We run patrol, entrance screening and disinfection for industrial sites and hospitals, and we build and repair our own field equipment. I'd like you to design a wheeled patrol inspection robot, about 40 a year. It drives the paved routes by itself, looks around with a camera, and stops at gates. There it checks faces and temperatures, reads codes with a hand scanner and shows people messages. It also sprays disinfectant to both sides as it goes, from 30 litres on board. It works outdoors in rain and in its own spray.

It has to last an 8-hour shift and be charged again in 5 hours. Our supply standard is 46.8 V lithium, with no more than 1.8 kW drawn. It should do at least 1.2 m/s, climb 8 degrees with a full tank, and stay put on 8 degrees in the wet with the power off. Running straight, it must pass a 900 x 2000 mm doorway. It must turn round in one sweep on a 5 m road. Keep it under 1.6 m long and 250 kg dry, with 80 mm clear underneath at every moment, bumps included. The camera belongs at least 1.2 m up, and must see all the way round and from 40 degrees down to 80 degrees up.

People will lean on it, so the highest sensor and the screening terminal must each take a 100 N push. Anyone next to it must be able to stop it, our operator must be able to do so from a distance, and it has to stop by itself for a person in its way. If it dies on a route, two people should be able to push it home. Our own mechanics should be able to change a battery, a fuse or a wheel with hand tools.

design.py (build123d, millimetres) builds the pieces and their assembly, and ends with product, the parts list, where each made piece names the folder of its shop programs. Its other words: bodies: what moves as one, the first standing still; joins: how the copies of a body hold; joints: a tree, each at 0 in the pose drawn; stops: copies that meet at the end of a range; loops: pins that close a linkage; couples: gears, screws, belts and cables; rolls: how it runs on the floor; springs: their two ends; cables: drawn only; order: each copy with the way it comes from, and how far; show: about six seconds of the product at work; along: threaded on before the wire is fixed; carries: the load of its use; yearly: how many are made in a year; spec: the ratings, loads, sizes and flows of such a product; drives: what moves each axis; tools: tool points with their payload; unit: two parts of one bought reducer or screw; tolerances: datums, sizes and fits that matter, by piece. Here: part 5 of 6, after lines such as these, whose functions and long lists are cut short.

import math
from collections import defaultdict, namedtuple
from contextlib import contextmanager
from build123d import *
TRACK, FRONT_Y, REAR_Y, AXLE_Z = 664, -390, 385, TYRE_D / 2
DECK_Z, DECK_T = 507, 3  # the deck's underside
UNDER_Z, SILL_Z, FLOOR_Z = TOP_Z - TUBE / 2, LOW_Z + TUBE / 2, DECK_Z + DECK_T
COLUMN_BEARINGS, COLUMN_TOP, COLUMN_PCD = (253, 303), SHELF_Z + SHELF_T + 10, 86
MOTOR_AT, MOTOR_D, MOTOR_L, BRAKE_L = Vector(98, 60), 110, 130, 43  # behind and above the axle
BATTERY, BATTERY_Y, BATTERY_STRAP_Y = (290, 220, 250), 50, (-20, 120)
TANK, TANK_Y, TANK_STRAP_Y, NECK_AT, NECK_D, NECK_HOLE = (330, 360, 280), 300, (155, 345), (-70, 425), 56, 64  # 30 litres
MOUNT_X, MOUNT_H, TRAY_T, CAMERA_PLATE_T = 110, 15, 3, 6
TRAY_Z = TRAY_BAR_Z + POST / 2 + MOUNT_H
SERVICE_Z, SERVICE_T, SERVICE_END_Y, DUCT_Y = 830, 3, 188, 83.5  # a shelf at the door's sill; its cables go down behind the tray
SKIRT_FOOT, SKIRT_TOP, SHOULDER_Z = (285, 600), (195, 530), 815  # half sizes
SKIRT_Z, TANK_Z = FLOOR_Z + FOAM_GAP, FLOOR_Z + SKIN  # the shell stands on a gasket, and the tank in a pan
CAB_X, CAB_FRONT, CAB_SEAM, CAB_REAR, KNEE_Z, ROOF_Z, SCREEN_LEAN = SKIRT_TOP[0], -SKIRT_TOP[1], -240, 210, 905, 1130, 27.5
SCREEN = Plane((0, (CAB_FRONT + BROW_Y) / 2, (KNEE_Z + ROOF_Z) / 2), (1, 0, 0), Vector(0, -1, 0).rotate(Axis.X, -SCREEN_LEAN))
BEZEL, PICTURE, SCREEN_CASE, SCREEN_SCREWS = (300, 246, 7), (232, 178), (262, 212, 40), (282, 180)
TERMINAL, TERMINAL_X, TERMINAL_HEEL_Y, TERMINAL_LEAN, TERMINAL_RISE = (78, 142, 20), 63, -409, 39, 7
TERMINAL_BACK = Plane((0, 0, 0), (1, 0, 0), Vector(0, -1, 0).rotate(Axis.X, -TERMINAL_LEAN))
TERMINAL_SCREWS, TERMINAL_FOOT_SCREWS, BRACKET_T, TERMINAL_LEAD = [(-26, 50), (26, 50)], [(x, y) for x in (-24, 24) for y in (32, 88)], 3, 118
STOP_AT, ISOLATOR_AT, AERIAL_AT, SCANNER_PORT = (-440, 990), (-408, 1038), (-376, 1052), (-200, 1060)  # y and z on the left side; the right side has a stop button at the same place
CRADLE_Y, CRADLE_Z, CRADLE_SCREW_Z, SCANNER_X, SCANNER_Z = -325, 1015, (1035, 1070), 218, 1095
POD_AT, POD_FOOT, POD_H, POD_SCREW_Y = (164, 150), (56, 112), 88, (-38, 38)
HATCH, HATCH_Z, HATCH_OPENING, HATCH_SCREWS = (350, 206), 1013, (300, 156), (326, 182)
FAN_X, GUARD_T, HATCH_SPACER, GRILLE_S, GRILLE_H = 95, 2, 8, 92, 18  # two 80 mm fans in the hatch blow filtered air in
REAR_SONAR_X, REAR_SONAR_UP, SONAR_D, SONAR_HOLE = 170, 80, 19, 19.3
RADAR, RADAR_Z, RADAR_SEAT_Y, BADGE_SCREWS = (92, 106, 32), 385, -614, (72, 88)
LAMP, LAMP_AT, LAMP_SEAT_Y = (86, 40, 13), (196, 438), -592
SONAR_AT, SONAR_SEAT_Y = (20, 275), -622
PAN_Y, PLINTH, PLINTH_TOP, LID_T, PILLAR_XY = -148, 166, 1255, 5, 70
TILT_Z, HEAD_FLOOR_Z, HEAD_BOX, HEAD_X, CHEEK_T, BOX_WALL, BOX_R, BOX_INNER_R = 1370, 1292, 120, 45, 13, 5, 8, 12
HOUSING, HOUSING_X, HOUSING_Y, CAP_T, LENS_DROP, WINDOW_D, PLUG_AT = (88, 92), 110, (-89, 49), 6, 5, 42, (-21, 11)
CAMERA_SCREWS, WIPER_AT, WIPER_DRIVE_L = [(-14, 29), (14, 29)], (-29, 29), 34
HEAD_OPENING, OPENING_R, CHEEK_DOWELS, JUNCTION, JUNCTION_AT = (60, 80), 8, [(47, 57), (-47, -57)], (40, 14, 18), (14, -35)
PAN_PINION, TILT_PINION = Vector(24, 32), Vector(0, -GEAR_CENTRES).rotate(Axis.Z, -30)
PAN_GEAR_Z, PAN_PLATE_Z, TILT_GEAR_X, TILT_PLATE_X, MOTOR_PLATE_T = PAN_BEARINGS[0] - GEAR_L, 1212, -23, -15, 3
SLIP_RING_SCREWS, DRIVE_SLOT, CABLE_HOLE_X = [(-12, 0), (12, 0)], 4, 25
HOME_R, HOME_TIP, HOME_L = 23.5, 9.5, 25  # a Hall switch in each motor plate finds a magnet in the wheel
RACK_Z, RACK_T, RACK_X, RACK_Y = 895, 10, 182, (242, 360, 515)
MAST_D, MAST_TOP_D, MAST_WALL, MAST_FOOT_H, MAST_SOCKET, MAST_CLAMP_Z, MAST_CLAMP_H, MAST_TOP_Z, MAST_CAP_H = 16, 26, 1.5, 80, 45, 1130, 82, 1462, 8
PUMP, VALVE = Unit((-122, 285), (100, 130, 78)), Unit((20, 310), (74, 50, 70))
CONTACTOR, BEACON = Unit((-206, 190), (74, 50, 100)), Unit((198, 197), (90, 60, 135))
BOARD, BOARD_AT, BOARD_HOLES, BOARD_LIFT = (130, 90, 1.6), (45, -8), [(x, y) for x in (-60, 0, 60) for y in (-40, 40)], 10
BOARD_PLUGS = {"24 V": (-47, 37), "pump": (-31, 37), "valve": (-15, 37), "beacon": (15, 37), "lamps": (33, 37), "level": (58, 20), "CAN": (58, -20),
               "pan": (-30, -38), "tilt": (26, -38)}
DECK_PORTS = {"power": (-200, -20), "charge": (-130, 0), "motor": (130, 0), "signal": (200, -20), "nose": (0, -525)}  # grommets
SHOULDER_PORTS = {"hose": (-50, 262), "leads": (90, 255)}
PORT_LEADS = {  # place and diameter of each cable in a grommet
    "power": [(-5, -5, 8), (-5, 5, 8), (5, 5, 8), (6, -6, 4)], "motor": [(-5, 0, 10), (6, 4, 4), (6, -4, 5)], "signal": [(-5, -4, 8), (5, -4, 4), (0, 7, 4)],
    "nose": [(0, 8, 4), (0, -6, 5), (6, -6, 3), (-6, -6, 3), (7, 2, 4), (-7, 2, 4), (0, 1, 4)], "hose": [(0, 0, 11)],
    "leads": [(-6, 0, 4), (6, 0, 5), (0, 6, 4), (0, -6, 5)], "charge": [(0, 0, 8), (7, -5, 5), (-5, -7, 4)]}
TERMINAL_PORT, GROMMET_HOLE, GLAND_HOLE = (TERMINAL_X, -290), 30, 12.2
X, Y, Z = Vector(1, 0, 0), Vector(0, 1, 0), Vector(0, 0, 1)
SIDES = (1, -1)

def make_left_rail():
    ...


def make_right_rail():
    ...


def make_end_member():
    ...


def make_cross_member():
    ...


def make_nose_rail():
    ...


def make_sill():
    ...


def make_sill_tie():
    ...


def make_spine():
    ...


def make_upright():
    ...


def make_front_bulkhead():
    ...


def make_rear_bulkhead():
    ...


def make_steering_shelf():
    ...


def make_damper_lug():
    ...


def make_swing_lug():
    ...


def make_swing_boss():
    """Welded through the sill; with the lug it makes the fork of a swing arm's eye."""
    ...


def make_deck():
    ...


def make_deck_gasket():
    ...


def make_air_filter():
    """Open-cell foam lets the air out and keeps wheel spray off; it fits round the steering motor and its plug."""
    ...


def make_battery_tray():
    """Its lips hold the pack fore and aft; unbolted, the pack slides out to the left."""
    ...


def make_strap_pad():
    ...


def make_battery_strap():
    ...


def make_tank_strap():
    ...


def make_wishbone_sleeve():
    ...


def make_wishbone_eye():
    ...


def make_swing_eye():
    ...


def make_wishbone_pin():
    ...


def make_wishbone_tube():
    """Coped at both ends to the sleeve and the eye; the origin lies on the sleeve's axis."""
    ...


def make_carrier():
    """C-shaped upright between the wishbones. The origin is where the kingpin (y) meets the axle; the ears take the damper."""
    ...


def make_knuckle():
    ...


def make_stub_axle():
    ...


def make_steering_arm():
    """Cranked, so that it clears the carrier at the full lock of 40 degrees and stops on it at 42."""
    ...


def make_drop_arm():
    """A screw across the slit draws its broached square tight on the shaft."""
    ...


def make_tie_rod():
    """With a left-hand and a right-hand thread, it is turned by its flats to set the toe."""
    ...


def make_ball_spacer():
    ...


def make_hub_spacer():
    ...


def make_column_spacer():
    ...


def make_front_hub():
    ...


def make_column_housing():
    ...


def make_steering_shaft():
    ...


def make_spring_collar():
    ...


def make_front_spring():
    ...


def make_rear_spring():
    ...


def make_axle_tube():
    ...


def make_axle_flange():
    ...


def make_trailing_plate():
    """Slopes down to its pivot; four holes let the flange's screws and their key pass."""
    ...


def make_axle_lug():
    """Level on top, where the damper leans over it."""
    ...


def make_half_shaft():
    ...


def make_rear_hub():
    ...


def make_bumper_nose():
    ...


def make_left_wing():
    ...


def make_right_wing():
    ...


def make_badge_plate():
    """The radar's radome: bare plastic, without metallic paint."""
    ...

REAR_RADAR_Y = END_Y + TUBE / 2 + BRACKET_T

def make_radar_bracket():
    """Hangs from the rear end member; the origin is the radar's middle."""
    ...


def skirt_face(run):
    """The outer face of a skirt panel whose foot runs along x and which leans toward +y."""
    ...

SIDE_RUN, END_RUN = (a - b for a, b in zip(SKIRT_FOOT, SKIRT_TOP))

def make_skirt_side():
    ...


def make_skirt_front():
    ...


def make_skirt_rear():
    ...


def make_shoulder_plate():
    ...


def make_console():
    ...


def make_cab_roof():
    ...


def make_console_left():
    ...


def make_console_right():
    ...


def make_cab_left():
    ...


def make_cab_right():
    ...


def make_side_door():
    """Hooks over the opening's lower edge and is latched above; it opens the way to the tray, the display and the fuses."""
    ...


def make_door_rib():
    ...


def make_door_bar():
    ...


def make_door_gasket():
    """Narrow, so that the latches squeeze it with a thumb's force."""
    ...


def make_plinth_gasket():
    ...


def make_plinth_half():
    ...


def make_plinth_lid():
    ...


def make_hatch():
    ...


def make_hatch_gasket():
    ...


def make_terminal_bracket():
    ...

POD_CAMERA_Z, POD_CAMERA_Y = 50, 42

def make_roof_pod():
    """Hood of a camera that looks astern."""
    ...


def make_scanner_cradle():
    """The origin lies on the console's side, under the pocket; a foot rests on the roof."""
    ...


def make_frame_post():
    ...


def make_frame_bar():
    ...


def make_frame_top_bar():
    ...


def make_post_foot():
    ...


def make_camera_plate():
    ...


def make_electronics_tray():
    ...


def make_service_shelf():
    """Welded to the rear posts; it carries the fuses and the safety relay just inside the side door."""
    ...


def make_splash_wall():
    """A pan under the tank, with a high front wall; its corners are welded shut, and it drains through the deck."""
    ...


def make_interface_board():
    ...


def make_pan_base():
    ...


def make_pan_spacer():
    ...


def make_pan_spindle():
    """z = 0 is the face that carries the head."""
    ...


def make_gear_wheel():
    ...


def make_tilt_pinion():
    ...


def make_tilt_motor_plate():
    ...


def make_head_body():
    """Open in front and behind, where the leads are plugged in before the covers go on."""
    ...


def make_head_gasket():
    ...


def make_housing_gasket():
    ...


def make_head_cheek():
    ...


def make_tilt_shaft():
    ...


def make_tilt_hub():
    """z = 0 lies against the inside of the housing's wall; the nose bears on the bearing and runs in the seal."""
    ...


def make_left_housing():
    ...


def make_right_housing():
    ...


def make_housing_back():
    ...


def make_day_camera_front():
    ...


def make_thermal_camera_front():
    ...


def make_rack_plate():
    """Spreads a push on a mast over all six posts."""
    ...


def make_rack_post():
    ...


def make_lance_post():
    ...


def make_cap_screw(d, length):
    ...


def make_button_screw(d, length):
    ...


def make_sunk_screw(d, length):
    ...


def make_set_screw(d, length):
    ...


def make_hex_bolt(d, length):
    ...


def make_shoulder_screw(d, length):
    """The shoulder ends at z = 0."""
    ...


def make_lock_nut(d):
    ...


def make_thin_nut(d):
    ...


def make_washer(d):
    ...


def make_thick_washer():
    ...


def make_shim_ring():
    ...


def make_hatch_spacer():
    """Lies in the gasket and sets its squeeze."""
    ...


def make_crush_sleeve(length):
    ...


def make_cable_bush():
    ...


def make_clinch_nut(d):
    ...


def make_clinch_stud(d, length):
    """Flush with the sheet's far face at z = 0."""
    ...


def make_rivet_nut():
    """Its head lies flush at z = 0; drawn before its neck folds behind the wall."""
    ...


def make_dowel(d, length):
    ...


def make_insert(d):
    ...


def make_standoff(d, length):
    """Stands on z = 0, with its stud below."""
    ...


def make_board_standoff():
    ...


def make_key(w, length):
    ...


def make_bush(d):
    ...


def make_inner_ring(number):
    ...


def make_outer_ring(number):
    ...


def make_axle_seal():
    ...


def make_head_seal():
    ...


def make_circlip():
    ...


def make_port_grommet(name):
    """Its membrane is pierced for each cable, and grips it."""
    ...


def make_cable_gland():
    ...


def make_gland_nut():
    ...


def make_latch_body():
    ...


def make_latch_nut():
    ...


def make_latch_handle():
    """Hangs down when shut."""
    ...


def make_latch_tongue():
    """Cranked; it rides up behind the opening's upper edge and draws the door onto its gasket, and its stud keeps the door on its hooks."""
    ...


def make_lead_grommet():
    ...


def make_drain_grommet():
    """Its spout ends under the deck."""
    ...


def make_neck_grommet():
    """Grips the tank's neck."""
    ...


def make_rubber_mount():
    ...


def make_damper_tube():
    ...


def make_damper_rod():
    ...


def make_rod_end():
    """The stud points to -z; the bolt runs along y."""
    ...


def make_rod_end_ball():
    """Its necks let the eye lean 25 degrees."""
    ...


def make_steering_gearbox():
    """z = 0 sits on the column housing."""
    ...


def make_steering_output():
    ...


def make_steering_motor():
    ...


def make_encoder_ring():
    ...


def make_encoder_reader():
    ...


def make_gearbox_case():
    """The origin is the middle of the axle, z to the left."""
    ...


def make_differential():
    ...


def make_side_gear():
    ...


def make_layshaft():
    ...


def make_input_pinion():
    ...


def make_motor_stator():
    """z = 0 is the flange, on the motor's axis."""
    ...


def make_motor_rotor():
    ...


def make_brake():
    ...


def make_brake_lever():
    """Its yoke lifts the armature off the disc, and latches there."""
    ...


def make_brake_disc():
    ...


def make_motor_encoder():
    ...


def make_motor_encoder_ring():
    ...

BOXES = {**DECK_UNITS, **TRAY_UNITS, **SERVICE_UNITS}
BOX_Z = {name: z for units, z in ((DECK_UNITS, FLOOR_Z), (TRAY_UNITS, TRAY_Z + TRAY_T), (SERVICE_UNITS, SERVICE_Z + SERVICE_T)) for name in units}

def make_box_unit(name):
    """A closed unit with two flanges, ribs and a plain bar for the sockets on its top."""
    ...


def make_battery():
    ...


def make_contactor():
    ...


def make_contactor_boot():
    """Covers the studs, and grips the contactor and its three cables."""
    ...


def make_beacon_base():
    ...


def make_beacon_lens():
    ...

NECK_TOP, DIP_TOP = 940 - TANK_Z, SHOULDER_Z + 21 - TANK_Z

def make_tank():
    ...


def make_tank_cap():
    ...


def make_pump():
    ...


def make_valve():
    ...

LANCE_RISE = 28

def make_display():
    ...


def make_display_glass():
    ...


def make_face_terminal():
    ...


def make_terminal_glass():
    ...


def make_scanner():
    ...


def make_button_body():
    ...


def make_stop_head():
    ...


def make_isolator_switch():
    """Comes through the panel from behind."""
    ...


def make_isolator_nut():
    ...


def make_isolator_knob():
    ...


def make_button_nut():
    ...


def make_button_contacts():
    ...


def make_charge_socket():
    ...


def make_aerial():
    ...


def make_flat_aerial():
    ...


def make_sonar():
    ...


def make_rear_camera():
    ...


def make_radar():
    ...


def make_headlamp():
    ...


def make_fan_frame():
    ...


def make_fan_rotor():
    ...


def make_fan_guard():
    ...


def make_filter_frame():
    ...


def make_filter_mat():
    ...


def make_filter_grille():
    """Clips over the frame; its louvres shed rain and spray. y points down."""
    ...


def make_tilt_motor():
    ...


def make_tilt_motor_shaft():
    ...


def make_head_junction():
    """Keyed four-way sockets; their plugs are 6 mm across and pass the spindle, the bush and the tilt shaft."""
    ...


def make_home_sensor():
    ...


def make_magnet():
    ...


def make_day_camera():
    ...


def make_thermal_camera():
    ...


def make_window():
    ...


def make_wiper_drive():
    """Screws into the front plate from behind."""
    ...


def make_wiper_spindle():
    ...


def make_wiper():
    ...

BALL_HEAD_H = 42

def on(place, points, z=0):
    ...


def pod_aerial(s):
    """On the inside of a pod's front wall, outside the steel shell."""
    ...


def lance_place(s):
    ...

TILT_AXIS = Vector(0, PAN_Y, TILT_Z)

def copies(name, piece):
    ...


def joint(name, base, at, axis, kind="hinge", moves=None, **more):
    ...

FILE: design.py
joint("wiper", "tilt", TILT_AXIS + Vector(HOUSING_X + WIPER_AT[0], HOUSING_Y[0], WIPER_AT[1]), -Y, range=[0, 70])


def cable(d, finish, *way, bend=3.5):
    """Runs through corners, which are rounded to a multiple of its diameter; a body's name holds for the corners after it."""
    body, marks, run = "frame", [], []
    for p in way:
        if isinstance(p, str):
            body = p
        else:
            marks.append((body, Vector(p)))
    legs = [b[1] - a[1] for a, b in zip(marks, marks[1:])]
    for k, (body, p) in enumerate(marks):
        before, after = legs[max(k - 1, 0)], legs[min(k, len(legs) - 1)]
        room = min(before.length / (1 if k == 1 else 2), after.length / (1 if k == len(legs) - 1 else 2))
        back = min(bend * d * math.tan(math.radians(before.get_angle(after)) / 2), room)
        for leg, shift in ((before, -back), (after, back)):
            at = p + leg.normalized() * shift
            if not run or (at - run[-1][1]).length > 0.5:
                run.append([body, at, leg.normalized()])
    return {"d": d, "finish": finish, "through": run}


def riser(at, z):
    """From a socket or port straight up or down to a level."""
    return [Vector(at), Vector(at[0], at[1], z)]


def socket(name, x, z):
    unit = BOXES[name]
    return riser((unit.at[0] + x, unit.at[1], BOX_Z[name] + unit.size[2]), z)


def duct(name, x, z):
    """From a unit on the service shelf over its front edge, down behind the tray, and forward between the posts at a level."""
    foot, top = socket(name, x, BOX_Z[name] + BOXES[name].size[2] + 30)
    return [foot, top, Vector(top.X, DUCT_Y, top.Z), Vector(top.X, DUCT_Y, z), Vector(top.X, 15, z)]


def plug(name, z):
    return riser((BOARD_AT[0] + BOARD_PLUGS[name][0], BOARD_AT[1] + BOARD_PLUGS[name][1], TRAY_Z + TRAY_T + BOARD_LIFT + BOARD[2]), z)


def port(name, k, z0, z1):
    """Through the k-th hole of a grommet."""
    (x, y), (dx, dy, _) = {**DECK_PORTS, **SHOULDER_PORTS}[name], PORT_LEADS[name][k]
    return riser((x + dx, y + dy, z0), z1)


def terminal(button, dy, side=1):
    return (side * (CAB_X - 35), button[0] + dy, button[1] - 19)


def lead(d, start, end, *between, finish="black rubber"):
    return cable(d, finish, *start, *between, *end[::-1])


def behind_skirt(x, *depths):
    return [Vector(0, SKIRT_FOOT[1], SKIRT_Z) + skirt_face(END_RUN).from_local_coords((x, REAR_SONAR_UP, -depth)).rotate(Axis.Z, 180) for depth in depths]


def swing_lead(d, x, into):
    """Hangs in a loop behind the swing arm's pivot, bends in its long front leg, and stays inboard of the left damper until it is behind it."""
    return [(x, 215, 455), "swing arm", (x, 215, 280), (x, 315, 280), (x, 315, 365), (into[0], 400, 365), *into[1]]


def lance_hose(s):
    nose, lance = Vector(VALVE.at[0] + s * 12, VALVE.at[1] + 37, SHOULDER_Z + 20), Plane(lance_place(s))
    return cable(8, "white rubber", nose, nose + Y * 40, {1: (-10, 385, 900), -1: (70, 400, 900)}[s], *(lance.from_local_coords((-x, -3, LANCE_RISE))
            for x in (90, 30)), bend=9)


def junction(x, y, z):
    """Counted from the pan axis and the head's inner floor."""
    return Vector(x, PAN_Y + y, HEAD_FLOOR_Z + BOX_WALL + z)


def head_lead(s, length):
    """From the junction's back through the hollow tilt shaft to a camera's back."""
    at = lambda x, y, z: TILT_AXIS + Vector(x, y + 1.6 * s, z)
    return cable(3, "black rubber", "pan", junction(27 + 3.5 * s, JUNCTION_AT[1] + JUNCTION[1] / 2, 7), at(30 + 3.5 * s, 22, -66), at(34, 22, -44), "tilt",
                 at(CABLE_HOLE_X, 0, -24), at(CABLE_HOLE_X, 0, 0), at(s * HOUSING_X, 0, 0), at(s * HOUSING_X, HOUSING_Y[0] + length - 1.6 * s, 0), bend=3.2)


# Rails, all from the 46.8 V 80 Ah battery through its own fuse, the isolator and the 60 A main fuse; the drivers keep its draw to 38 A, and to 32 A when it is full:
#   48 V drives, 36 A, 16 mm2: through the contactor to the traction controller, and on through a 20 A fuse to the steering driver (6 A, 18 A peak)
#   24 V, 10 A: its converter (7.5 A fuse) feeds, through a 10 A fuse, the safety relay and radio stop; through the relay's three contacts the contactor's coil,
#     the brake and the interface board (5.6 A), which has a fuse for each of its four switches
#   12 V, 20 A: its converter (7.5 A fuse) feeds, through a 15 A fuse, the computer, whose fused ports feed the router, display, terminal and all sensors;
#     and through a 1 A fuse the fans
# Charging, 54.6 V 25 A: from the socket in the tail through the fused charge relay to the battery's own port, so that the isolator may be off. The charger's
#   pilot pins close the relay: without a plug the socket is dead, and with one the relay opens both channels of the stop circuit
# Traction motor (30 A, 60 A peak), its Hall sensors, encoder and brake (24 V, 1 A): traction controller, a phase cable and two leads in loops at the swing arm
# Steering motor with its encoder, and the absolute encoder on the column: steering driver, a cable each
# Pan motor (1.5 A) and tilt motor (0.5 A, through the slip ring) with their Hall encoders: the two bridges on the interface board
# Pump (2.5 A), valve, beacon and headlamps: the board's four switches; the tank's level switch: its input
# All stop buttons, the radio stop, both radars' protective fields and the brake lever's switch (in the brake's lead): two channels each into the safety relay,
#   those of the right button through the left one, and those of the rear radar through the charge relay's contacts. The safety relay
#   cuts the drives, the head and the pump; the brake then closes
# Cameras (through the slip ring), laser scanner, radars, sonars, inertial unit, battery monitor, scanner, display, terminal, loudspeaker: computer, a cable each
# Home sensors of pan and tilt (through the slip ring): the computer's inputs; wiper: the day camera's output; the stub and the two flat aerials: router
# The computer's CAN bus runs to the board, to the traction controller, and on to the steering driver
# Only the rear wheels are braked, and wet they are expected to let go near 9 degrees nose down. That is too little margin, so the front wheels must get
#   brakes as well; the inertial unit keeps the robot off slopes over 8 degrees
RED, BATTERY_TOP = "red rubber", SILL_Z + DECK_T + BATTERY[2] + 10
CONTACTOR_AT, MOTOR_AXIS = Vector(CONTACTOR.at[0], CONTACTOR.at[1] - 97, DECK_Z - 76), Vector(0, REAR_Y + MOTOR_AT.X, AXLE_Z + MOTOR_AT.Y)
cables = [
    # Battery, drives and converters
    lead(8, riser((100, BATTERY_Y, BATTERY_TOP), 465), riser(terminal(ISOLATOR_AT, -5), 680), *port("signal", 0, 465, 680), finish=RED),
    lead(8, riser(terminal(ISOLATOR_AT, 5), 945), socket("Fuse box", 51, 945), (115, -300, 945), (115, 20, 945), finish=RED),
    lead(8, riser((-100, BATTERY_Y, BATTERY_TOP), 465), duct("Fuse box", -51, 580), *port("power", 0, 465, 580)),
    lead(8, duct("Fuse box", -42, 600), [CONTACTOR_AT - X * 11, CONTACTOR_AT - X * 11 - Y * 40], *port("power", 1, 600, CONTACTOR_AT.Z), finish=RED),
    lead(8, socket("Traction controller", -80, 625), [CONTACTOR_AT + X * 11, CONTACTOR_AT + X * 11 - Y * 40], *port("power", 2, 625, CONTACTOR_AT.Z), finish=RED),
    lead(8, duct("Fuse box", -33, 640)[:-1], socket("Traction controller", -66, 640)),
    lead(8, behind_skirt(0, 24, 62), socket("Charge relay", -20, 620), (-228, 518, 575), (-228, 40, 575), (-228, -80, 620)),
    lead(8, socket("Charge relay", 0, 605), riser((-60, BATTERY_Y, BATTERY_TOP), 475), *port("charge", 0, 605, 475), finish=RED),
    lead(6, socket("Traction controller", -54, 610), duct("Fuse box", 0, 610)[:-1]),
    lead(6, duct("Fuse box", 8, 655), socket("Steering driver", -52, 655)),
    lead(5, socket("Traction controller", -40, 600), socket("Steering driver", -40, 600)),
    *(lead(6, duct("Fuse box", x, z), socket(name, at, z), (s * 110, -290, z))
      for name, s, x, at, z in (("Converter 24 V", -1, -24, 10, 665), ("Converter 24 V", -1, -16, 20, 680), ("Converter 12 V", 1, 16, -20, 665),
                                ("Converter 12 V", 1, 24, -10, 680))),
    cable(10, "orange rubber", *socket("Traction controller", 45, 615), *port("motor", 0, 615, 455),
          *swing_lead(10, 95, (110, [(110, MOTOR_AXIS.Y - 60, 332), MOTOR_AXIS + Vector(110, -30, 62)]))),
    cable(4, "black rubber", *socket("Traction controller", 70, 590), *port("motor", 1, 590, 455),
          *swing_lead(4, 150, (150, [*((x, MOTOR_AXIS.Y, 365) for x in (150, 195)), MOTOR_AXIS + Vector(195, 0, 51.5)]))),
    cable(5, "black rubber", *socket("Traction controller", 80, 598), *port("motor", 2, 598, 455),
          *swing_lead(5, 142, (142, [*((x, MOTOR_AXIS.Y + 12, 365) for x in (142, 228)), MOTOR_AXIS + Vector(228, 12, 27.5)]))),
    lead(8, socket("Steering driver", 0, 595), [(0, FRONT_Y + 36, COLUMN_TOP + 186), (0, FRONT_Y + 90, COLUMN_TOP + 186)], (0, FRONT_Y + 90, 595)),
    lead(4, [(0, FRONT_Y - 28.5, COLUMN_BEARINGS[0] - 5)], socket("Steering driver", 45, 590), *port("nose", 0, COLUMN_BEARINGS[0] - 5, 590)),
    # 24 V and the stop circuit
    lead(6, socket("Fuse box", 42, 935), socket("Safety relay", -28, 935)),
    lead(6, socket("Safety relay", -20, 930), plug("24 V", 930)),
    lead(4, duct("Safety relay", -13, 690), [CONTACTOR_AT + Vector(19, 12, 0), CONTACTOR_AT + Vector(19, -30, 0)], *port("power", 3, 690, 450)),
    lead(4, duct("Safety relay", -7, 610)[:-1], socket("Traction controller", 25, 610)),
    lead(4, duct("Safety relay", -1, 645), socket("Charge relay", 20, 645)),
    lead(4, duct("Safety relay", 5, 635), [(7, RADAR_SEAT_Y, RADAR_Z), (7, -545, RADAR_Z)], (45, -380, 635), *port("nose", 6, 635, 440)),
    lead(4, riser((-RACK_X + 17, RACK_Y[2] - 8, 1005), 925), socket("Safety relay", 12, 935), (-140, 385, 925), (-20, 375, 925), (84, 310, 890),
         *port("leads", 0, 890, 802), (118, 130, 802), (118, DUCT_Y - 4, 802), (118, DUCT_Y - 4, 935)),
    lead(5, riser((5, CAB_REAR - 30, HATCH_Z - 19), 945), socket("Safety relay", 20, 945)),
    lead(5, riser(terminal(STOP_AT, 5), 935), socket("Safety relay", 28, 935), (125, -300, 935), (125, 20, 935)),
    lead(5, riser(terminal(STOP_AT, -5, -1), 940), riser(terminal(STOP_AT, -5), 940)),
    lead(4, [(-7, REAR_RADAR_Y, RADAR_Z), (-7, 550, RADAR_Z)], socket("Charge relay", 11, 585), (-135, 475, 452), *port("charge", 2, 452, 585)),
    # 12 V, computer, sensors, lamps and sprayer
    lead(6, socket("Fuse box", 33, 905), socket("Computer", -44, 905)),
    lead(4, socket("Fuse box", -8, 925), riser((-FAN_X, CAB_REAR - 20, HATCH_Z - 40), 925)),
    lead(3, riser((FAN_X, CAB_REAR - 20, HATCH_Z - 40), HATCH_Z - 55), riser((5 - FAN_X, CAB_REAR - 20, HATCH_Z - 40), HATCH_Z - 55)),
    lead(5, socket("Computer", -98, 845), socket("Router", -20, 845)),
    lead(3, socket("Router", 0, 900), [(CAB_X - 8, *AERIAL_AT), (140, *AERIAL_AT)], (100, -300, 900)),
    *(lead(3, on(pod_aerial(s), [(0, 0)], 2), socket("Router", 20 + 8 * s, 1020), (s * POD_AT[0], POD_AT[1] - 2, ROOF_Z + 36), (s * POD_AT[0], POD_AT[1] - 2, 1050),
           (s * 90, 100, 1020)) for s in SIDES),
    lead(4, socket("Computer", -10, 835), socket("Inertial unit", -10, 835)),
    lead(7, socket("Computer", -2, 950), [SCREEN.from_local_coords((0, 0, -z)) for z in (SCREEN_CASE[2], 100)]),
    lead(5, socket("Computer", 62, 1000), [TERMINAL_BACK.from_local_coords((0, TERMINAL_LEAD, 0)) + Vector(TERMINAL_X, TERMINAL_HEEL_Y, ROOF_Z)],
         *riser((*TERMINAL_PORT, 1000), 1185)),
    lead(5, socket("Computer", 90, 840), plug("CAN", 840)),
    lead(5, socket("Computer", -90, 835), socket("Traction controller", -20, 670), (-145, -100, 835), (-145, -100, 670)),
    lead(4, socket("Loudspeaker", 0, 630), socket("Computer", 48, 860), (110, -380, 700), (110, -380, 860)),
    lead(4, riser((60, BATTERY_Y, BATTERY_TOP), 480), socket("Computer", 83, 830), *port("signal", 1, 480, 660), (145, -60, 770), (145, -60, 830)),
    lead(4, [(BEACON.at[0], BEACON.at[1] - 28, DECK_Z - 30)], plug("beacon", 790), *port("signal", 2, DECK_Z - 30, 650), (150, 20, 790)),
    lead(5, [(0, RADAR_SEAT_Y, RADAR_Z)], socket("Computer", 8, 850), (0, -530, RADAR_Z), *port("nose", 1, 470, 600), (8, -380, 700), (8, -380, 850)),
    lead(5, [(0, REAR_RADAR_Y, RADAR_Z), (0, 535, RADAR_Z)], socket("Computer", -66, 862), (-123, 460, 452), *port("charge", 1, 452, 590),
         (-145, -75, 590), (-145, -75, 862)),
    *(lead(3, [(s * SONAR_AT[0], SONAR_SEAT_Y + 22, SONAR_AT[1])], socket("Computer", s * 18, 850), (s * SONAR_AT[0], -540, SONAR_AT[1]),
           *port("nose", 2 + (s < 0), 455, 600), (s * 18, -380, 700), (s * 18, -380, 850)) for s in SIDES),
    *(lead(4, [(s * LAMP_AT[0], LAMP_SEAT_Y, LAMP_AT[1]), (s * LAMP_AT[0], -530, LAMP_AT[1])], plug("lamps", 870 + 3 * s),
           *port("nose", 4 + (s < 0), LAMP_AT[1], 600), (s * 30, -380, 700), (s * 30, -380, 870 + 3 * s)) for s in SIDES),
    *(lead(3, behind_skirt(s * REAR_SONAR_X, 22, 45), socket("Computer", -s * 76, 880),
           (-s * 236, 450, 580), (-s * 236, 30, 580), (-s * 174, -40, 770), (-s * 174, -40, 880)) for s in SIDES),
    *(lead(3, [(s * POD_AT[0], POD_AT[1] + y, ROOF_Z + POD_CAMERA_Z) for y in (POD_CAMERA_Y - 22, 2)], socket("Computer", s * 55, 1060),
           (s * POD_AT[0], POD_AT[1] + 2, 1060), (s * 100, 100, 1030), (s * 55, 0, 1030)) for s in SIDES),
    lead(5, riser((PUMP.at[0], PUMP.at[1], SHOULDER_Z + PUMP.size[2]), 915), plug("pump", 830), (-70, 290, 915), (20, 290, 915), (96, 290, 890),
         *port("leads", 1, 870, 802), (96, 70, 802), (60, 50, 830)),
    lead(4, riser((*VALVE.at, SHOULDER_Z + VALVE.size[2]), 905), plug("valve", 810), (90, 300, 905), *port("leads", 2, 870, 802), (74, 70, 802),
         (50, 55, 810)),
    lead(3, [(0, TANK_Y - 105, TANK_Z + TANK[2] + 10)], plug("level", 802), (0, 175, 802), (105, 115, 802)),
    lead(5, riser((-RACK_X, RACK_Y[2] + 32, MAST_TOP_Z + MAST_CAP_H + BALL_HEAD_H), 1400), socket("Computer", 30, 880), (-RACK_X, RACK_Y[2] + 17, 1360),
         (-RACK_X, RACK_Y[2] + 17, 1260), (-RACK_X, RACK_Y[2] + 27, 1220), (-RACK_X, RACK_Y[2] + 27, 860),
         (-120, 490, 860), (90, 470, 860), *port("leads", 3, 860, 802), (84, 50, 802), (84, 50, 880)),
    # Camera head, on both sides of the slip ring
    lead(5, [Vector(PAN_PINION.X - 100, PAN_Y + PAN_PINION.Y, PAN_PLATE_Z - z) for z in (32, 55)], plug("pan", 1050), (-30, PAN_Y + 20, 1150),
         (-30, PAN_Y + 20, 1050)),
    lead(4, riser((4, PAN_Y, PAN_PLATE_Z - 28), 1040), plug("tilt", 1040)),
    lead(5, riser((-3, PAN_Y, PAN_PLATE_Z - 28), 1000), socket("Computer", -35, 930)),
    lead(3, riser((HOME_R, PAN_Y, PAN_PLATE_Z + HOME_TIP - HOME_L), 1080), socket("Computer", 39, 980)),
    *(cable(3, "black rubber", "pan", (0, PAN_Y + y, PAN_PLATE_Z + 20), junction(0, y, 10), junction(x, -12, 10), junction(x, -12, 38),
            junction(x, JUNCTION_AT[1], 38), junction(x, JUNCTION_AT[1], JUNCTION[2]), bend=3.2) for x, y in ((23, -2), (29, 2))),
    cable(3, "black rubber", "pan", junction(-3, JUNCTION_AT[1] + JUNCTION[1] / 2, 10), junction(-3, 40, 10), junction(-3, 40, 27), bend=3.2),
    cable(2, "black rubber", "pan", *(junction(17, JUNCTION_AT[1], z) for z in (JUNCTION[2], 45)),
          *(TILT_AXIS + Vector(x, -HOME_R, 0) for x in (17, TILT_PLATE_X + MOTOR_PLATE_T - HOME_TIP + HOME_L))),
    head_lead(1, 76), head_lead(-1, 60),
    *(cable(1.5, colour, "tilt", *(TILT_AXIS + Vector(HOUSING_X + x, HOUSING_Y[0] + y, WIPER_AT[1] + z) for x,
                                   y in ((WIPER_AT[0], WIPER_DRIVE_L), (WIPER_AT[0], 88), (-10, 88), (-10, 76))))
      for colour, z in (("red plastic", 1), ("black plastic", -1))),
    # The scanner's hanging loop, and the hoses
    cable(4, "black rubber", (SCANNER_X - 1, CRADLE_Y + 22, 1185), (217, -215, 1185), (210, -175, 1110), (203, -80, 1005), (201, -58, 910), (202, -68, 812),
          (225, -208, 731), (244, -280, 666), (261, -235, 600), (274, -165, 560),
          (270, -60, 575), (246, -33, 661), (225, 0, 731), (206, -55, 812), (206, -52, 910), (208, -76, 1005), (222, -150, 1055), (222, *SCANNER_PORT),
          (135, *SCANNER_PORT), *socket("Computer", 70, 1060)[::-1], bend=40),
    cable(10, "white rubber", *port("hose", 0, TANK_Z + DIP_TOP, 935), (-215, 262, 935), (-215, PUMP.at[1] + 45, SHOULDER_Z + 50),
          (PUMP.at[0] - 46, PUMP.at[1] + 45, SHOULDER_Z + 50), bend=4),
    cable(8, "white rubber", (PUMP.at[0] + 46, PUMP.at[1] + 45, SHOULDER_Z + 50), (-58, PUMP.at[1] + 45, SHOULDER_Z + 50), (-36, VALVE.at[1], SHOULDER_Z + 20),
          (VALVE.at[0] - 37, VALVE.at[1], SHOULDER_Z + 20)),
    *(lance_hose(s) for s in SIDES),
]

if __name__ == "__main__":
    assembly = Compound(children=[
        *copies("Left rail", make_left_rail()),  # Left rail
        *copies("Right rail", make_right_rail()),  # Right rail
        *copies("End member", make_end_member()),  # End member
        *copies("Cross member", make_cross_member()),  # Cross member
        *copies("Nose rail", make_nose_rail()),  # Nose rail
        *copies("Upright", make_upright()),  # Upright
        *copies("Sill", make_sill()),  # Sill
        *copies("Sill tie", make_sill_tie()),  # Sill tie
        *copies("Front bulkhead", make_front_bulkhead()),  # Front bulkhead
        *copies("Rear bulkhead", make_rear_bulkhead()),  # Rear bulkhead
        *copies("Steering shelf", make_steering_shelf()),  # Steering shelf
        *copies("Spine", make_spine()),  # Spine
        *copies("Damper lug", make_damper_lug()),  # Damper lug
        *copies("Swing lug", make_swing_lug()),  # Swing lug
        *copies("Swing boss", make_swing_boss()),  # Swing boss
        *copies("Rivet nut M6", make_rivet_nut()),  # Rivet nut M6
        *copies("Column housing", make_column_housing()),  # Column housing
        *copies("Inner ring 6004", make_inner_ring(6004)),  # Inner ring 6004
        *copies("Outer ring 6004", make_outer_ring(6004)),  # Outer ring 6004
        *copies("Column spacer", make_column_spacer()),  # Column spacer
        *copies("Steering shaft", make_steering_shaft()),  # Steering shaft
        *copies("Key 6x45", make_key(6, 45)),  # Key 6x45
        *copies("Encoder ring", make_encoder_ring()),  # Encoder ring
        *copies("Encoder reader", make_encoder_reader()),  # Encoder reader
        *copies("Cap screw M3x16", make_cap_screw(3, 16)),  # Cap screw M3x16
        *copies("Steering gearbox", make_steering_gearbox()),  # Steering gearbox
        *copies("Steering motor", make_steering_motor()),  # Steering motor
        *copies("Steering output", make_steering_output()),  # Steering output
        *copies("Cap screw M6x25", make_cap_screw(6, 25)),  # Cap screw M6x25
        *copies("Drop arm", make_drop_arm()),  # Drop arm
        *copies("Washer M12", make_washer(12)),  # Washer M12
        *copies("Lock nut M12", make_lock_nut(12)),  # Lock nut M12
        *copies("Cap screw M8x35", make_cap_screw(8, 35)),  # Cap screw M8x35
        *copies("Wishbone sleeve", make_wishbone_sleeve()),  # Wishbone sleeve
        *copies("Wishbone tube", make_wishbone_tube()),  # Wishbone tube
        *copies("Wishbone eye", make_wishbone_eye()),  # Wishbone eye

        *copies("Bush 16", make_bush(16)),  # Bush 16
        *copies("Bush 12", make_bush(12)),  # Bush 12
        *copies("Wishbone pin", make_wishbone_pin()),  # Wishbone pin
        *copies("Hex bolt M10x20", make_hex_bolt(10, 20)),  # Hex bolt M10x20
        *copies("Damper tube", make_damper_tube()),  # Damper tube
        *copies("Damper rod", make_damper_rod()),  # Damper rod
        *copies("Front spring", make_front_spring()),  # Front spring
        *copies("Spring collar", make_spring_collar()),  # Spring collar
        *copies("Set screw M4x8", make_set_screw(4, 8)),  # Set screw M4x8
        *copies("Shoulder screw 10x30", make_shoulder_screw(10, 30)),  # Shoulder screw 10x30
        *copies("Washer M8", make_washer(8)),  # Washer M8
        *copies("Lock nut M8", make_lock_nut(8)),  # Lock nut M8
        *copies("Carrier", make_carrier()),  # Carrier
        *copies("Shoulder screw 10x50", make_shoulder_screw(10, 50)),  # Shoulder screw 10x50
        *copies("Shoulder screw 12x100", make_shoulder_screw(12, 100)),  # Shoulder screw 12x100
        *copies("Washer M10", make_washer(10)),  # Washer M10
        *copies("Lock nut M10", make_lock_nut(10)),  # Lock nut M10
        *copies("Knuckle", make_knuckle()),  # Knuckle
        *copies("Stub axle", make_stub_axle()),  # Stub axle
        *copies("Steering arm", make_steering_arm()),  # Steering arm
        *copies("Shoulder screw 16x120", make_shoulder_screw(16, 120)),  # Shoulder screw 16x120
        *copies("Ball spacer", make_ball_spacer()),  # Ball spacer
        *copies("Tie rod", make_tie_rod()),  # Tie rod
        *copies("Left-hand rod end", make_rod_end()),  # Left-hand rod end
        *copies("Left-hand rod end ball", make_rod_end_ball()),  # Left-hand rod end ball
        *copies("Left-hand nut", make_thin_nut(8)),  # Left-hand nut
        *copies("Rod end", make_rod_end()),  # Rod end
        *copies("Rod end ball", make_rod_end_ball()),  # Rod end ball
        *copies("Thin nut M8", make_thin_nut(8)),  # Thin nut M8
        *copies("Hex bolt M8x50", make_hex_bolt(8, 50)),  # Hex bolt M8x50
        *copies("Hex bolt M8x45", make_hex_bolt(8, 45)),  # Hex bolt M8x45
        *copies("Front hub", make_front_hub()),  # Front hub
        *copies("Inner ring 6203", make_inner_ring(6203)),  # Inner ring 6203
        *copies("Outer ring 6203", make_outer_ring(6203)),  # Outer ring 6203
        *copies("Hub spacer", make_hub_spacer()),  # Hub spacer
        *copies("Washer M14", make_washer(14)),  # Washer M14
        *copies("Lock nut M14", make_lock_nut(14)),  # Lock nut M14
        *copies("Gearbox case", make_gearbox_case()),  # Gearbox case
        *copies("Differential", make_differential()),  # Differential
        *copies("Layshaft", make_layshaft()),  # Layshaft
        *copies("Input pinion", make_input_pinion()),  # Input pinion
        *copies("Side gear", make_side_gear()),  # Side gear
        *copies("Motor stator", make_motor_stator()),  # Motor stator
        *copies("Motor rotor", make_motor_rotor()),  # Motor rotor
        *copies("Brake", make_brake()),  # Brake
        *copies("Brake disc", make_brake_disc()),  # Brake disc
        *copies("Brake lever", make_brake_lever()),  # Brake lever
        *copies("Motor encoder", make_motor_encoder()),  # Motor encoder
        *copies("Motor encoder ring", make_motor_encoder_ring()),  # Motor encoder ring
        *copies("Cap screw M6x20", make_cap_screw(6, 20)),  # Cap screw M6x20
        *copies("Axle tube", make_axle_tube()),  # Axle tube
        *copies("Axle flange", make_axle_flange()),  # Axle flange
        *copies("Trailing plate", make_trailing_plate()),  # Trailing plate
        *copies("Swing eye", make_swing_eye()),  # Swing eye
        *copies("Axle lug", make_axle_lug()),  # Axle lug
        *copies("Cap screw M8x20", make_cap_screw(8, 20)),  # Cap screw M8x20
        *copies("Half shaft", make_half_shaft()),  # Half shaft
        *copies("Inner ring 6205", make_inner_ring(6205)),  # Inner ring 6205
        *copies("Outer ring 6205", make_outer_ring(6205)),  # Outer ring 6205
        *copies("Circlip", make_circlip()),  # Circlip
        *copies("Axle seal", make_axle_seal()),  # Axle seal
        *copies("Rear hub", make_rear_hub()),  # Rear hub
        *copies("Thick washer", make_thick_washer()),  # Thick washer
        *copies("Shim ring", make_shim_ring()),  # Shim ring
        *copies("Shoulder screw 16x100", make_shoulder_screw(16, 100)),  # Shoulder screw 16x100
        *copies("Rear spring", make_rear_spring()),  # Rear spring
        *copies("Crush sleeve 28", make_crush_sleeve(28)),  # Crush sleeve 28
        *copies("Bumper nose", make_bumper_nose()),  # Bumper nose
        *copies("Insert M6", make_insert(6)),  # Insert M6
        *copies("Sonar", make_sonar()),  # Sonar
        *copies("Radar", make_radar()),  # Radar
        *copies("Badge plate", make_badge_plate()),  # Badge plate
        *copies("Button screw M4x45", make_button_screw(4, 45)),  # Button screw M4x45
        *copies("Lock nut M4", make_lock_nut(4)),  # Lock nut M4
        *copies("Washer M6", make_washer(6)),  # Washer M6
        *copies("Button screw M6x20", make_button_screw(6, 20)),  # Button screw M6x20
        *copies("Left wing", make_left_wing()),  # Left wing
        *copies("Headlamp", make_headlamp()),  # Headlamp
        *copies("Button screw M4x10", make_button_screw(4, 10)),  # Button screw M4x10
        *copies("Button screw M6x50", make_button_screw(6, 50)),  # Button screw M6x50
        *copies("Lock nut M6", make_lock_nut(6)),  # Lock nut M6
        *copies("Right wing", make_right_wing()),  # Right wing
        *copies("Hex bolt M6x40", make_hex_bolt(6, 40)),  # Hex bolt M6x40
        *copies("Radar bracket", make_radar_bracket()),  # Radar bracket
        *copies("Deck", make_deck()),  # Deck
        *copies("Clinch nut M6", make_clinch_nut(6)),  # Clinch nut M6
        *copies("Clinch stud M4x16", make_clinch_stud(4, 16)),  # Clinch stud M4x16
        *copies("Contactor", make_contactor()),  # Contactor
        *copies("Contactor boot", make_contactor_boot()),  # Contactor boot
        *copies("Beacon base", make_beacon_base()),  # Beacon base
        *copies("Beacon lens", make_beacon_lens()),  # Beacon lens
        *copies("Clinch nut M5", make_clinch_nut(5)),  # Clinch nut M5
        *copies("Traction controller", make_box_unit("Traction controller")),  # Traction controller
        *copies("Button screw M5x10", make_button_screw(5, 10)),  # Button screw M5x10
        *copies("Steering driver", make_box_unit("Steering driver")),  # Steering driver
        *copies("Converter 24 V", make_box_unit("Converter 24 V")),  # Converter 24 V
        *copies("Converter 12 V", make_box_unit("Converter 12 V")),  # Converter 12 V
        *copies("Charge relay", make_box_unit("Charge relay")),  # Charge relay
        *copies("Loudspeaker", make_box_unit("Loudspeaker")),  # Loudspeaker
        *copies("Power grommet", make_port_grommet("power")),  # Power grommet
        *copies("Charge grommet", make_port_grommet("charge")),  # Charge grommet
        *copies("Motor grommet", make_port_grommet("motor")),  # Motor grommet
        *copies("Signal grommet", make_port_grommet("signal")),  # Signal grommet
        *copies("Nose grommet", make_port_grommet("nose")),  # Nose grommet
        *copies("Air filter", make_air_filter()),  # Air filter
        *copies("Deck gasket", make_deck_gasket()),  # Deck gasket
        *copies("Crush sleeve 33", make_crush_sleeve(33)),  # Crush sleeve 33
        *copies("Splash wall", make_splash_wall()),  # Splash wall
        *copies("Drain grommet", make_drain_grommet()),  # Drain grommet
        *copies("Tank", make_tank()),  # Tank
        *copies("Tank strap", make_tank_strap()),  # Tank strap
        *copies("Strap pad", make_strap_pad()),  # Strap pad
        *copies("Button screw M6x12", make_button_screw(6, 12)),  # Button screw M6x12
        *copies("Battery tray", make_battery_tray()),  # Battery tray
        *copies("Battery", make_battery()),  # Battery
        *copies("Battery strap", make_battery_strap()),  # Battery strap
        *copies("Cap screw M6x40", make_cap_screw(6, 40)),  # Cap screw M6x40
        *copies("Post foot", make_post_foot()),  # Post foot
        *copies("Frame post", make_frame_post()),  # Frame post
        *copies("Frame top bar", make_frame_top_bar()),  # Frame top bar
        *copies("Frame bar", make_frame_bar()),  # Frame bar
        *copies("Camera plate", make_camera_plate()),  # Camera plate
        *copies("Service shelf", make_service_shelf()),  # Service shelf
        *copies("Fuse box", make_box_unit("Fuse box")),  # Fuse box
        *copies("Safety relay", make_box_unit("Safety relay")),  # Safety relay
        *copies("Crush sleeve 23", make_crush_sleeve(23)),  # Crush sleeve 23
        *copies("Rubber mount", make_rubber_mount()),  # Rubber mount
        *copies("Button screw M6x30", make_button_screw(6, 30)),  # Button screw M6x30
        *copies("Electronics tray", make_electronics_tray()),  # Electronics tray
        *copies("Computer", make_box_unit("Computer")),  # Computer
        *copies("Router", make_box_unit("Router")),  # Router
        *copies("Inertial unit", make_box_unit("Inertial unit")),  # Inertial unit
        *copies("Board standoff", make_board_standoff()),  # Board standoff
        *copies("Button screw M3x8", make_button_screw(3, 8)),  # Button screw M3x8
        *copies("Interface board", make_interface_board()),  # Interface board
        *copies("Button screw M3x6", make_button_screw(3, 6)),  # Button screw M3x6
        *copies("Button screw M6x8", make_button_screw(6, 8)),  # Button screw M6x8
        *copies("Skirt side", make_skirt_side()),  # Skirt side
        *copies("Skirt front", make_skirt_front()),  # Skirt front
        *copies("Skirt rear", make_skirt_rear()),  # Skirt rear
        *copies("Shoulder plate", make_shoulder_plate()),  # Shoulder plate
        *copies("Clinch nut M4", make_clinch_nut(4)),  # Clinch nut M4
        *copies("Cab roof", make_cab_roof()),  # Cab roof
        *copies("Console", make_console()),  # Console
        *copies("Console left", make_console_left()),  # Console left
        *copies("Cab left", make_cab_left()),  # Cab left
        *copies("Console right", make_console_right()),  # Console right
        *copies("Cab right", make_cab_right()),  # Cab right
        *copies("Plinth half", make_plinth_half()),  # Plinth half
        *copies("Door gasket", make_door_gasket()),  # Door gasket
        *copies("Side door", make_side_door()),  # Side door
        *copies("Door rib", make_door_rib()),  # Door rib
        *copies("Door bar", make_door_bar()),  # Door bar
        *copies("Latch body", make_latch_body()),  # Latch body
        *copies("Latch handle", make_latch_handle()),  # Latch handle
        *copies("Latch nut", make_latch_nut()),  # Latch nut
        *copies("Latch tongue", make_latch_tongue()),  # Latch tongue
        *copies("Lead grommet", make_lead_grommet()),  # Lead grommet
        *copies("Roof pod", make_roof_pod()),  # Roof pod
        *copies("Insert M4", make_insert(4)),  # Insert M4
        *copies("Rear camera", make_rear_camera()),  # Rear camera
        *copies("Flat aerial", make_flat_aerial()),  # Flat aerial
        *copies("Charge socket", make_charge_socket()),  # Charge socket
        *copies("Charge nut", make_button_nut()),  # Charge nut
        *copies("Button screw M4x8", make_button_screw(4, 8)),  # Button screw M4x8
        *copies("Hose grommet", make_port_grommet("hose")),  # Hose grommet
        *copies("Leads grommet", make_port_grommet("leads")),  # Leads grommet
        *copies("Neck grommet", make_neck_grommet()),  # Neck grommet
        *copies("Cable gland", make_cable_gland()),  # Cable gland
        *copies("Gland nut", make_gland_nut()),  # Gland nut
        *copies("Terminal bracket", make_terminal_bracket()),  # Terminal bracket
        *copies("Face terminal", make_face_terminal()),  # Face terminal
        *copies("Terminal glass", make_terminal_glass()),  # Terminal glass
        *copies("Scanner cradle", make_scanner_cradle()),  # Scanner cradle
        *copies("Aerial", make_aerial()),  # Aerial
        *copies("Thin nut M6", make_thin_nut(6)),  # Thin nut M6
        *copies("Stop body", make_button_body()),  # Stop body
        *copies("Stop head", make_stop_head()),  # Stop head
        *copies("Stop nut", make_button_nut()),  # Stop nut
        *copies("Stop contacts", make_button_contacts()),  # Stop contacts
        *copies("Isolator switch", make_isolator_switch()),  # Isolator switch
        *copies("Isolator nut", make_isolator_nut()),  # Isolator nut
        *copies("Isolator knob", make_isolator_knob()),  # Isolator knob
        *copies("Display", make_display()),  # Display
        *copies("Display glass", make_display_glass()),  # Display glass
        *copies("Button screw M4x6", make_button_screw(4, 6)),  # Button screw M4x6
        *copies("Hatch gasket", make_hatch_gasket()),  # Hatch gasket
        *copies("Hatch spacer", make_hatch_spacer()),  # Hatch spacer
        *copies("Hatch", make_hatch()),  # Hatch
        *copies("Filter frame", make_filter_frame()),  # Filter frame
        *copies("Filter mat", make_filter_mat()),  # Filter mat
        *copies("Filter grille", make_filter_grille()),  # Filter grille
        *copies("Fan frame", make_fan_frame()),  # Fan frame
        *copies("Fan rotor", make_fan_rotor()),  # Fan rotor
        *copies("Fan guard", make_fan_guard()),  # Fan guard
        *copies("Button screw M4x35", make_button_screw(4, 35)),  # Button screw M4x35
        *copies("Pump", make_pump()),  # Pump
        *copies("Valve", make_valve()),  # Valve
        *copies("Rack post", make_rack_post()),  # Rack post
        *copies("Button screw M8x16", make_button_screw(8, 16)),  # Button screw M8x16
        *copies("Rack plate", make_rack_plate()),  # Rack plate
        *copies("Lance post", make_lance_post()),  # Lance post
        *copies("Button screw M8x25", make_button_screw(8, 25)),  # Button screw M8x25
        *copies("Cap screw M6x45", make_cap_screw(6, 45)),  # Cap screw M6x45
        *copies("Tank cap", make_tank_cap()),  # Tank cap
        *copies("Scanner", make_scanner()),  # Scanner
        *copies("Standoff M6x120", make_standoff(6, 120)),  # Standoff M6x120
        *copies("Pan base", make_pan_base()),  # Pan base
        *copies("Inner ring 6805", make_inner_ring(6805)),  # Inner ring 6805
        *copies("Outer ring 6805", make_outer_ring(6805)),  # Outer ring 6805
        *copies("Pan spacer", make_pan_spacer()),  # Pan spacer
        *copies("Head seal", make_head_seal()),  # Head seal
        *copies("Plinth lid", make_plinth_lid()),  # Plinth lid
        *copies("Plinth gasket", make_plinth_gasket()),  # Plinth gasket
        *copies("Cap screw M5x12", make_cap_screw(5, 12)),  # Cap screw M5x12
        *copies("Head body", make_head_body()),  # Head body
        *copies("Head junction", make_head_junction()),  # Head junction
        *copies("Pan spindle", make_pan_spindle()),  # Pan spindle
        *copies("Sunk screw M4x12", make_sunk_screw(4, 12)),  # Sunk screw M4x12
        *copies("Dowel 3x10", make_dowel(3, 10)),  # Dowel 3x10
        *copies("Head gasket", make_head_gasket()),  # Head gasket
        *copies("Head cheek", make_head_cheek()),  # Head cheek
        *copies("Tilt shaft", make_tilt_shaft()),  # Tilt shaft
        *copies("Gear wheel", make_gear_wheel()),  # Gear wheel
        *copies("Magnet", make_magnet()),  # Magnet
        *copies("Set screw M4x6", make_set_screw(4, 6)),  # Set screw M4x6
        *copies("Dowel 5x26", make_dowel(5, 26)),  # Dowel 5x26
        *copies("Cable bush", make_cable_bush()),  # Cable bush
        *copies("Standoff M4x30", make_standoff(4, 30)),  # Standoff M4x30
        *copies("Tilt motor plate", make_tilt_motor_plate()),  # Tilt motor plate
        *copies("Tilt motor", make_tilt_motor()),  # Tilt motor
        *copies("Tilt motor shaft", make_tilt_motor_shaft()),  # Tilt motor shaft
        *copies("Tilt pinion", make_tilt_pinion()),  # Tilt pinion
        *copies("Set screw M3x5", make_set_screw(3, 5)),  # Set screw M3x5
        *copies("Home sensor", make_home_sensor()),  # Home sensor
        *copies("Thin nut M5", make_thin_nut(5)),  # Thin nut M5
        *copies("Sunk screw M3x20", make_sunk_screw(3, 20)),  # Sunk screw M3x20
        *copies("Left housing", make_left_housing()),  # Left housing
        *copies("Tilt hub", make_tilt_hub()),  # Tilt hub
        *copies("Button screw M4x12", make_button_screw(4, 12)),  # Button screw M4x12
        *copies("Purge plug", make_button_screw(5, 5)),  # Purge plug
        *copies("Set screw M4x12", make_set_screw(4, 12)),  # Set screw M4x12
        *copies("Housing gasket", make_housing_gasket()),  # Housing gasket
        *copies("Day camera front", make_day_camera_front()),  # Day camera front
        *copies("Day window", make_window()),  # Day window
        *copies("Wiper drive", make_wiper_drive()),  # Wiper drive
        *copies("Wiper spindle", make_wiper_spindle()),  # Wiper spindle
        *copies("Wiper", make_wiper()),  # Wiper
        *copies("Day camera", make_day_camera()),  # Day camera
        *copies("Sunk screw M3x12", make_sunk_screw(3, 12)),  # Sunk screw M3x12
        *copies("Housing back", make_housing_back()),  # Housing back
        *copies("Right housing", make_right_housing()),  # Right housing
        *copies("Thermal camera front", make_thermal_camera_front()),  # Thermal camera front
        *copies("Thermal window", make_window()),  # Thermal window
        *copies("Thermal camera", make_thermal_camera()),  # Thermal camera
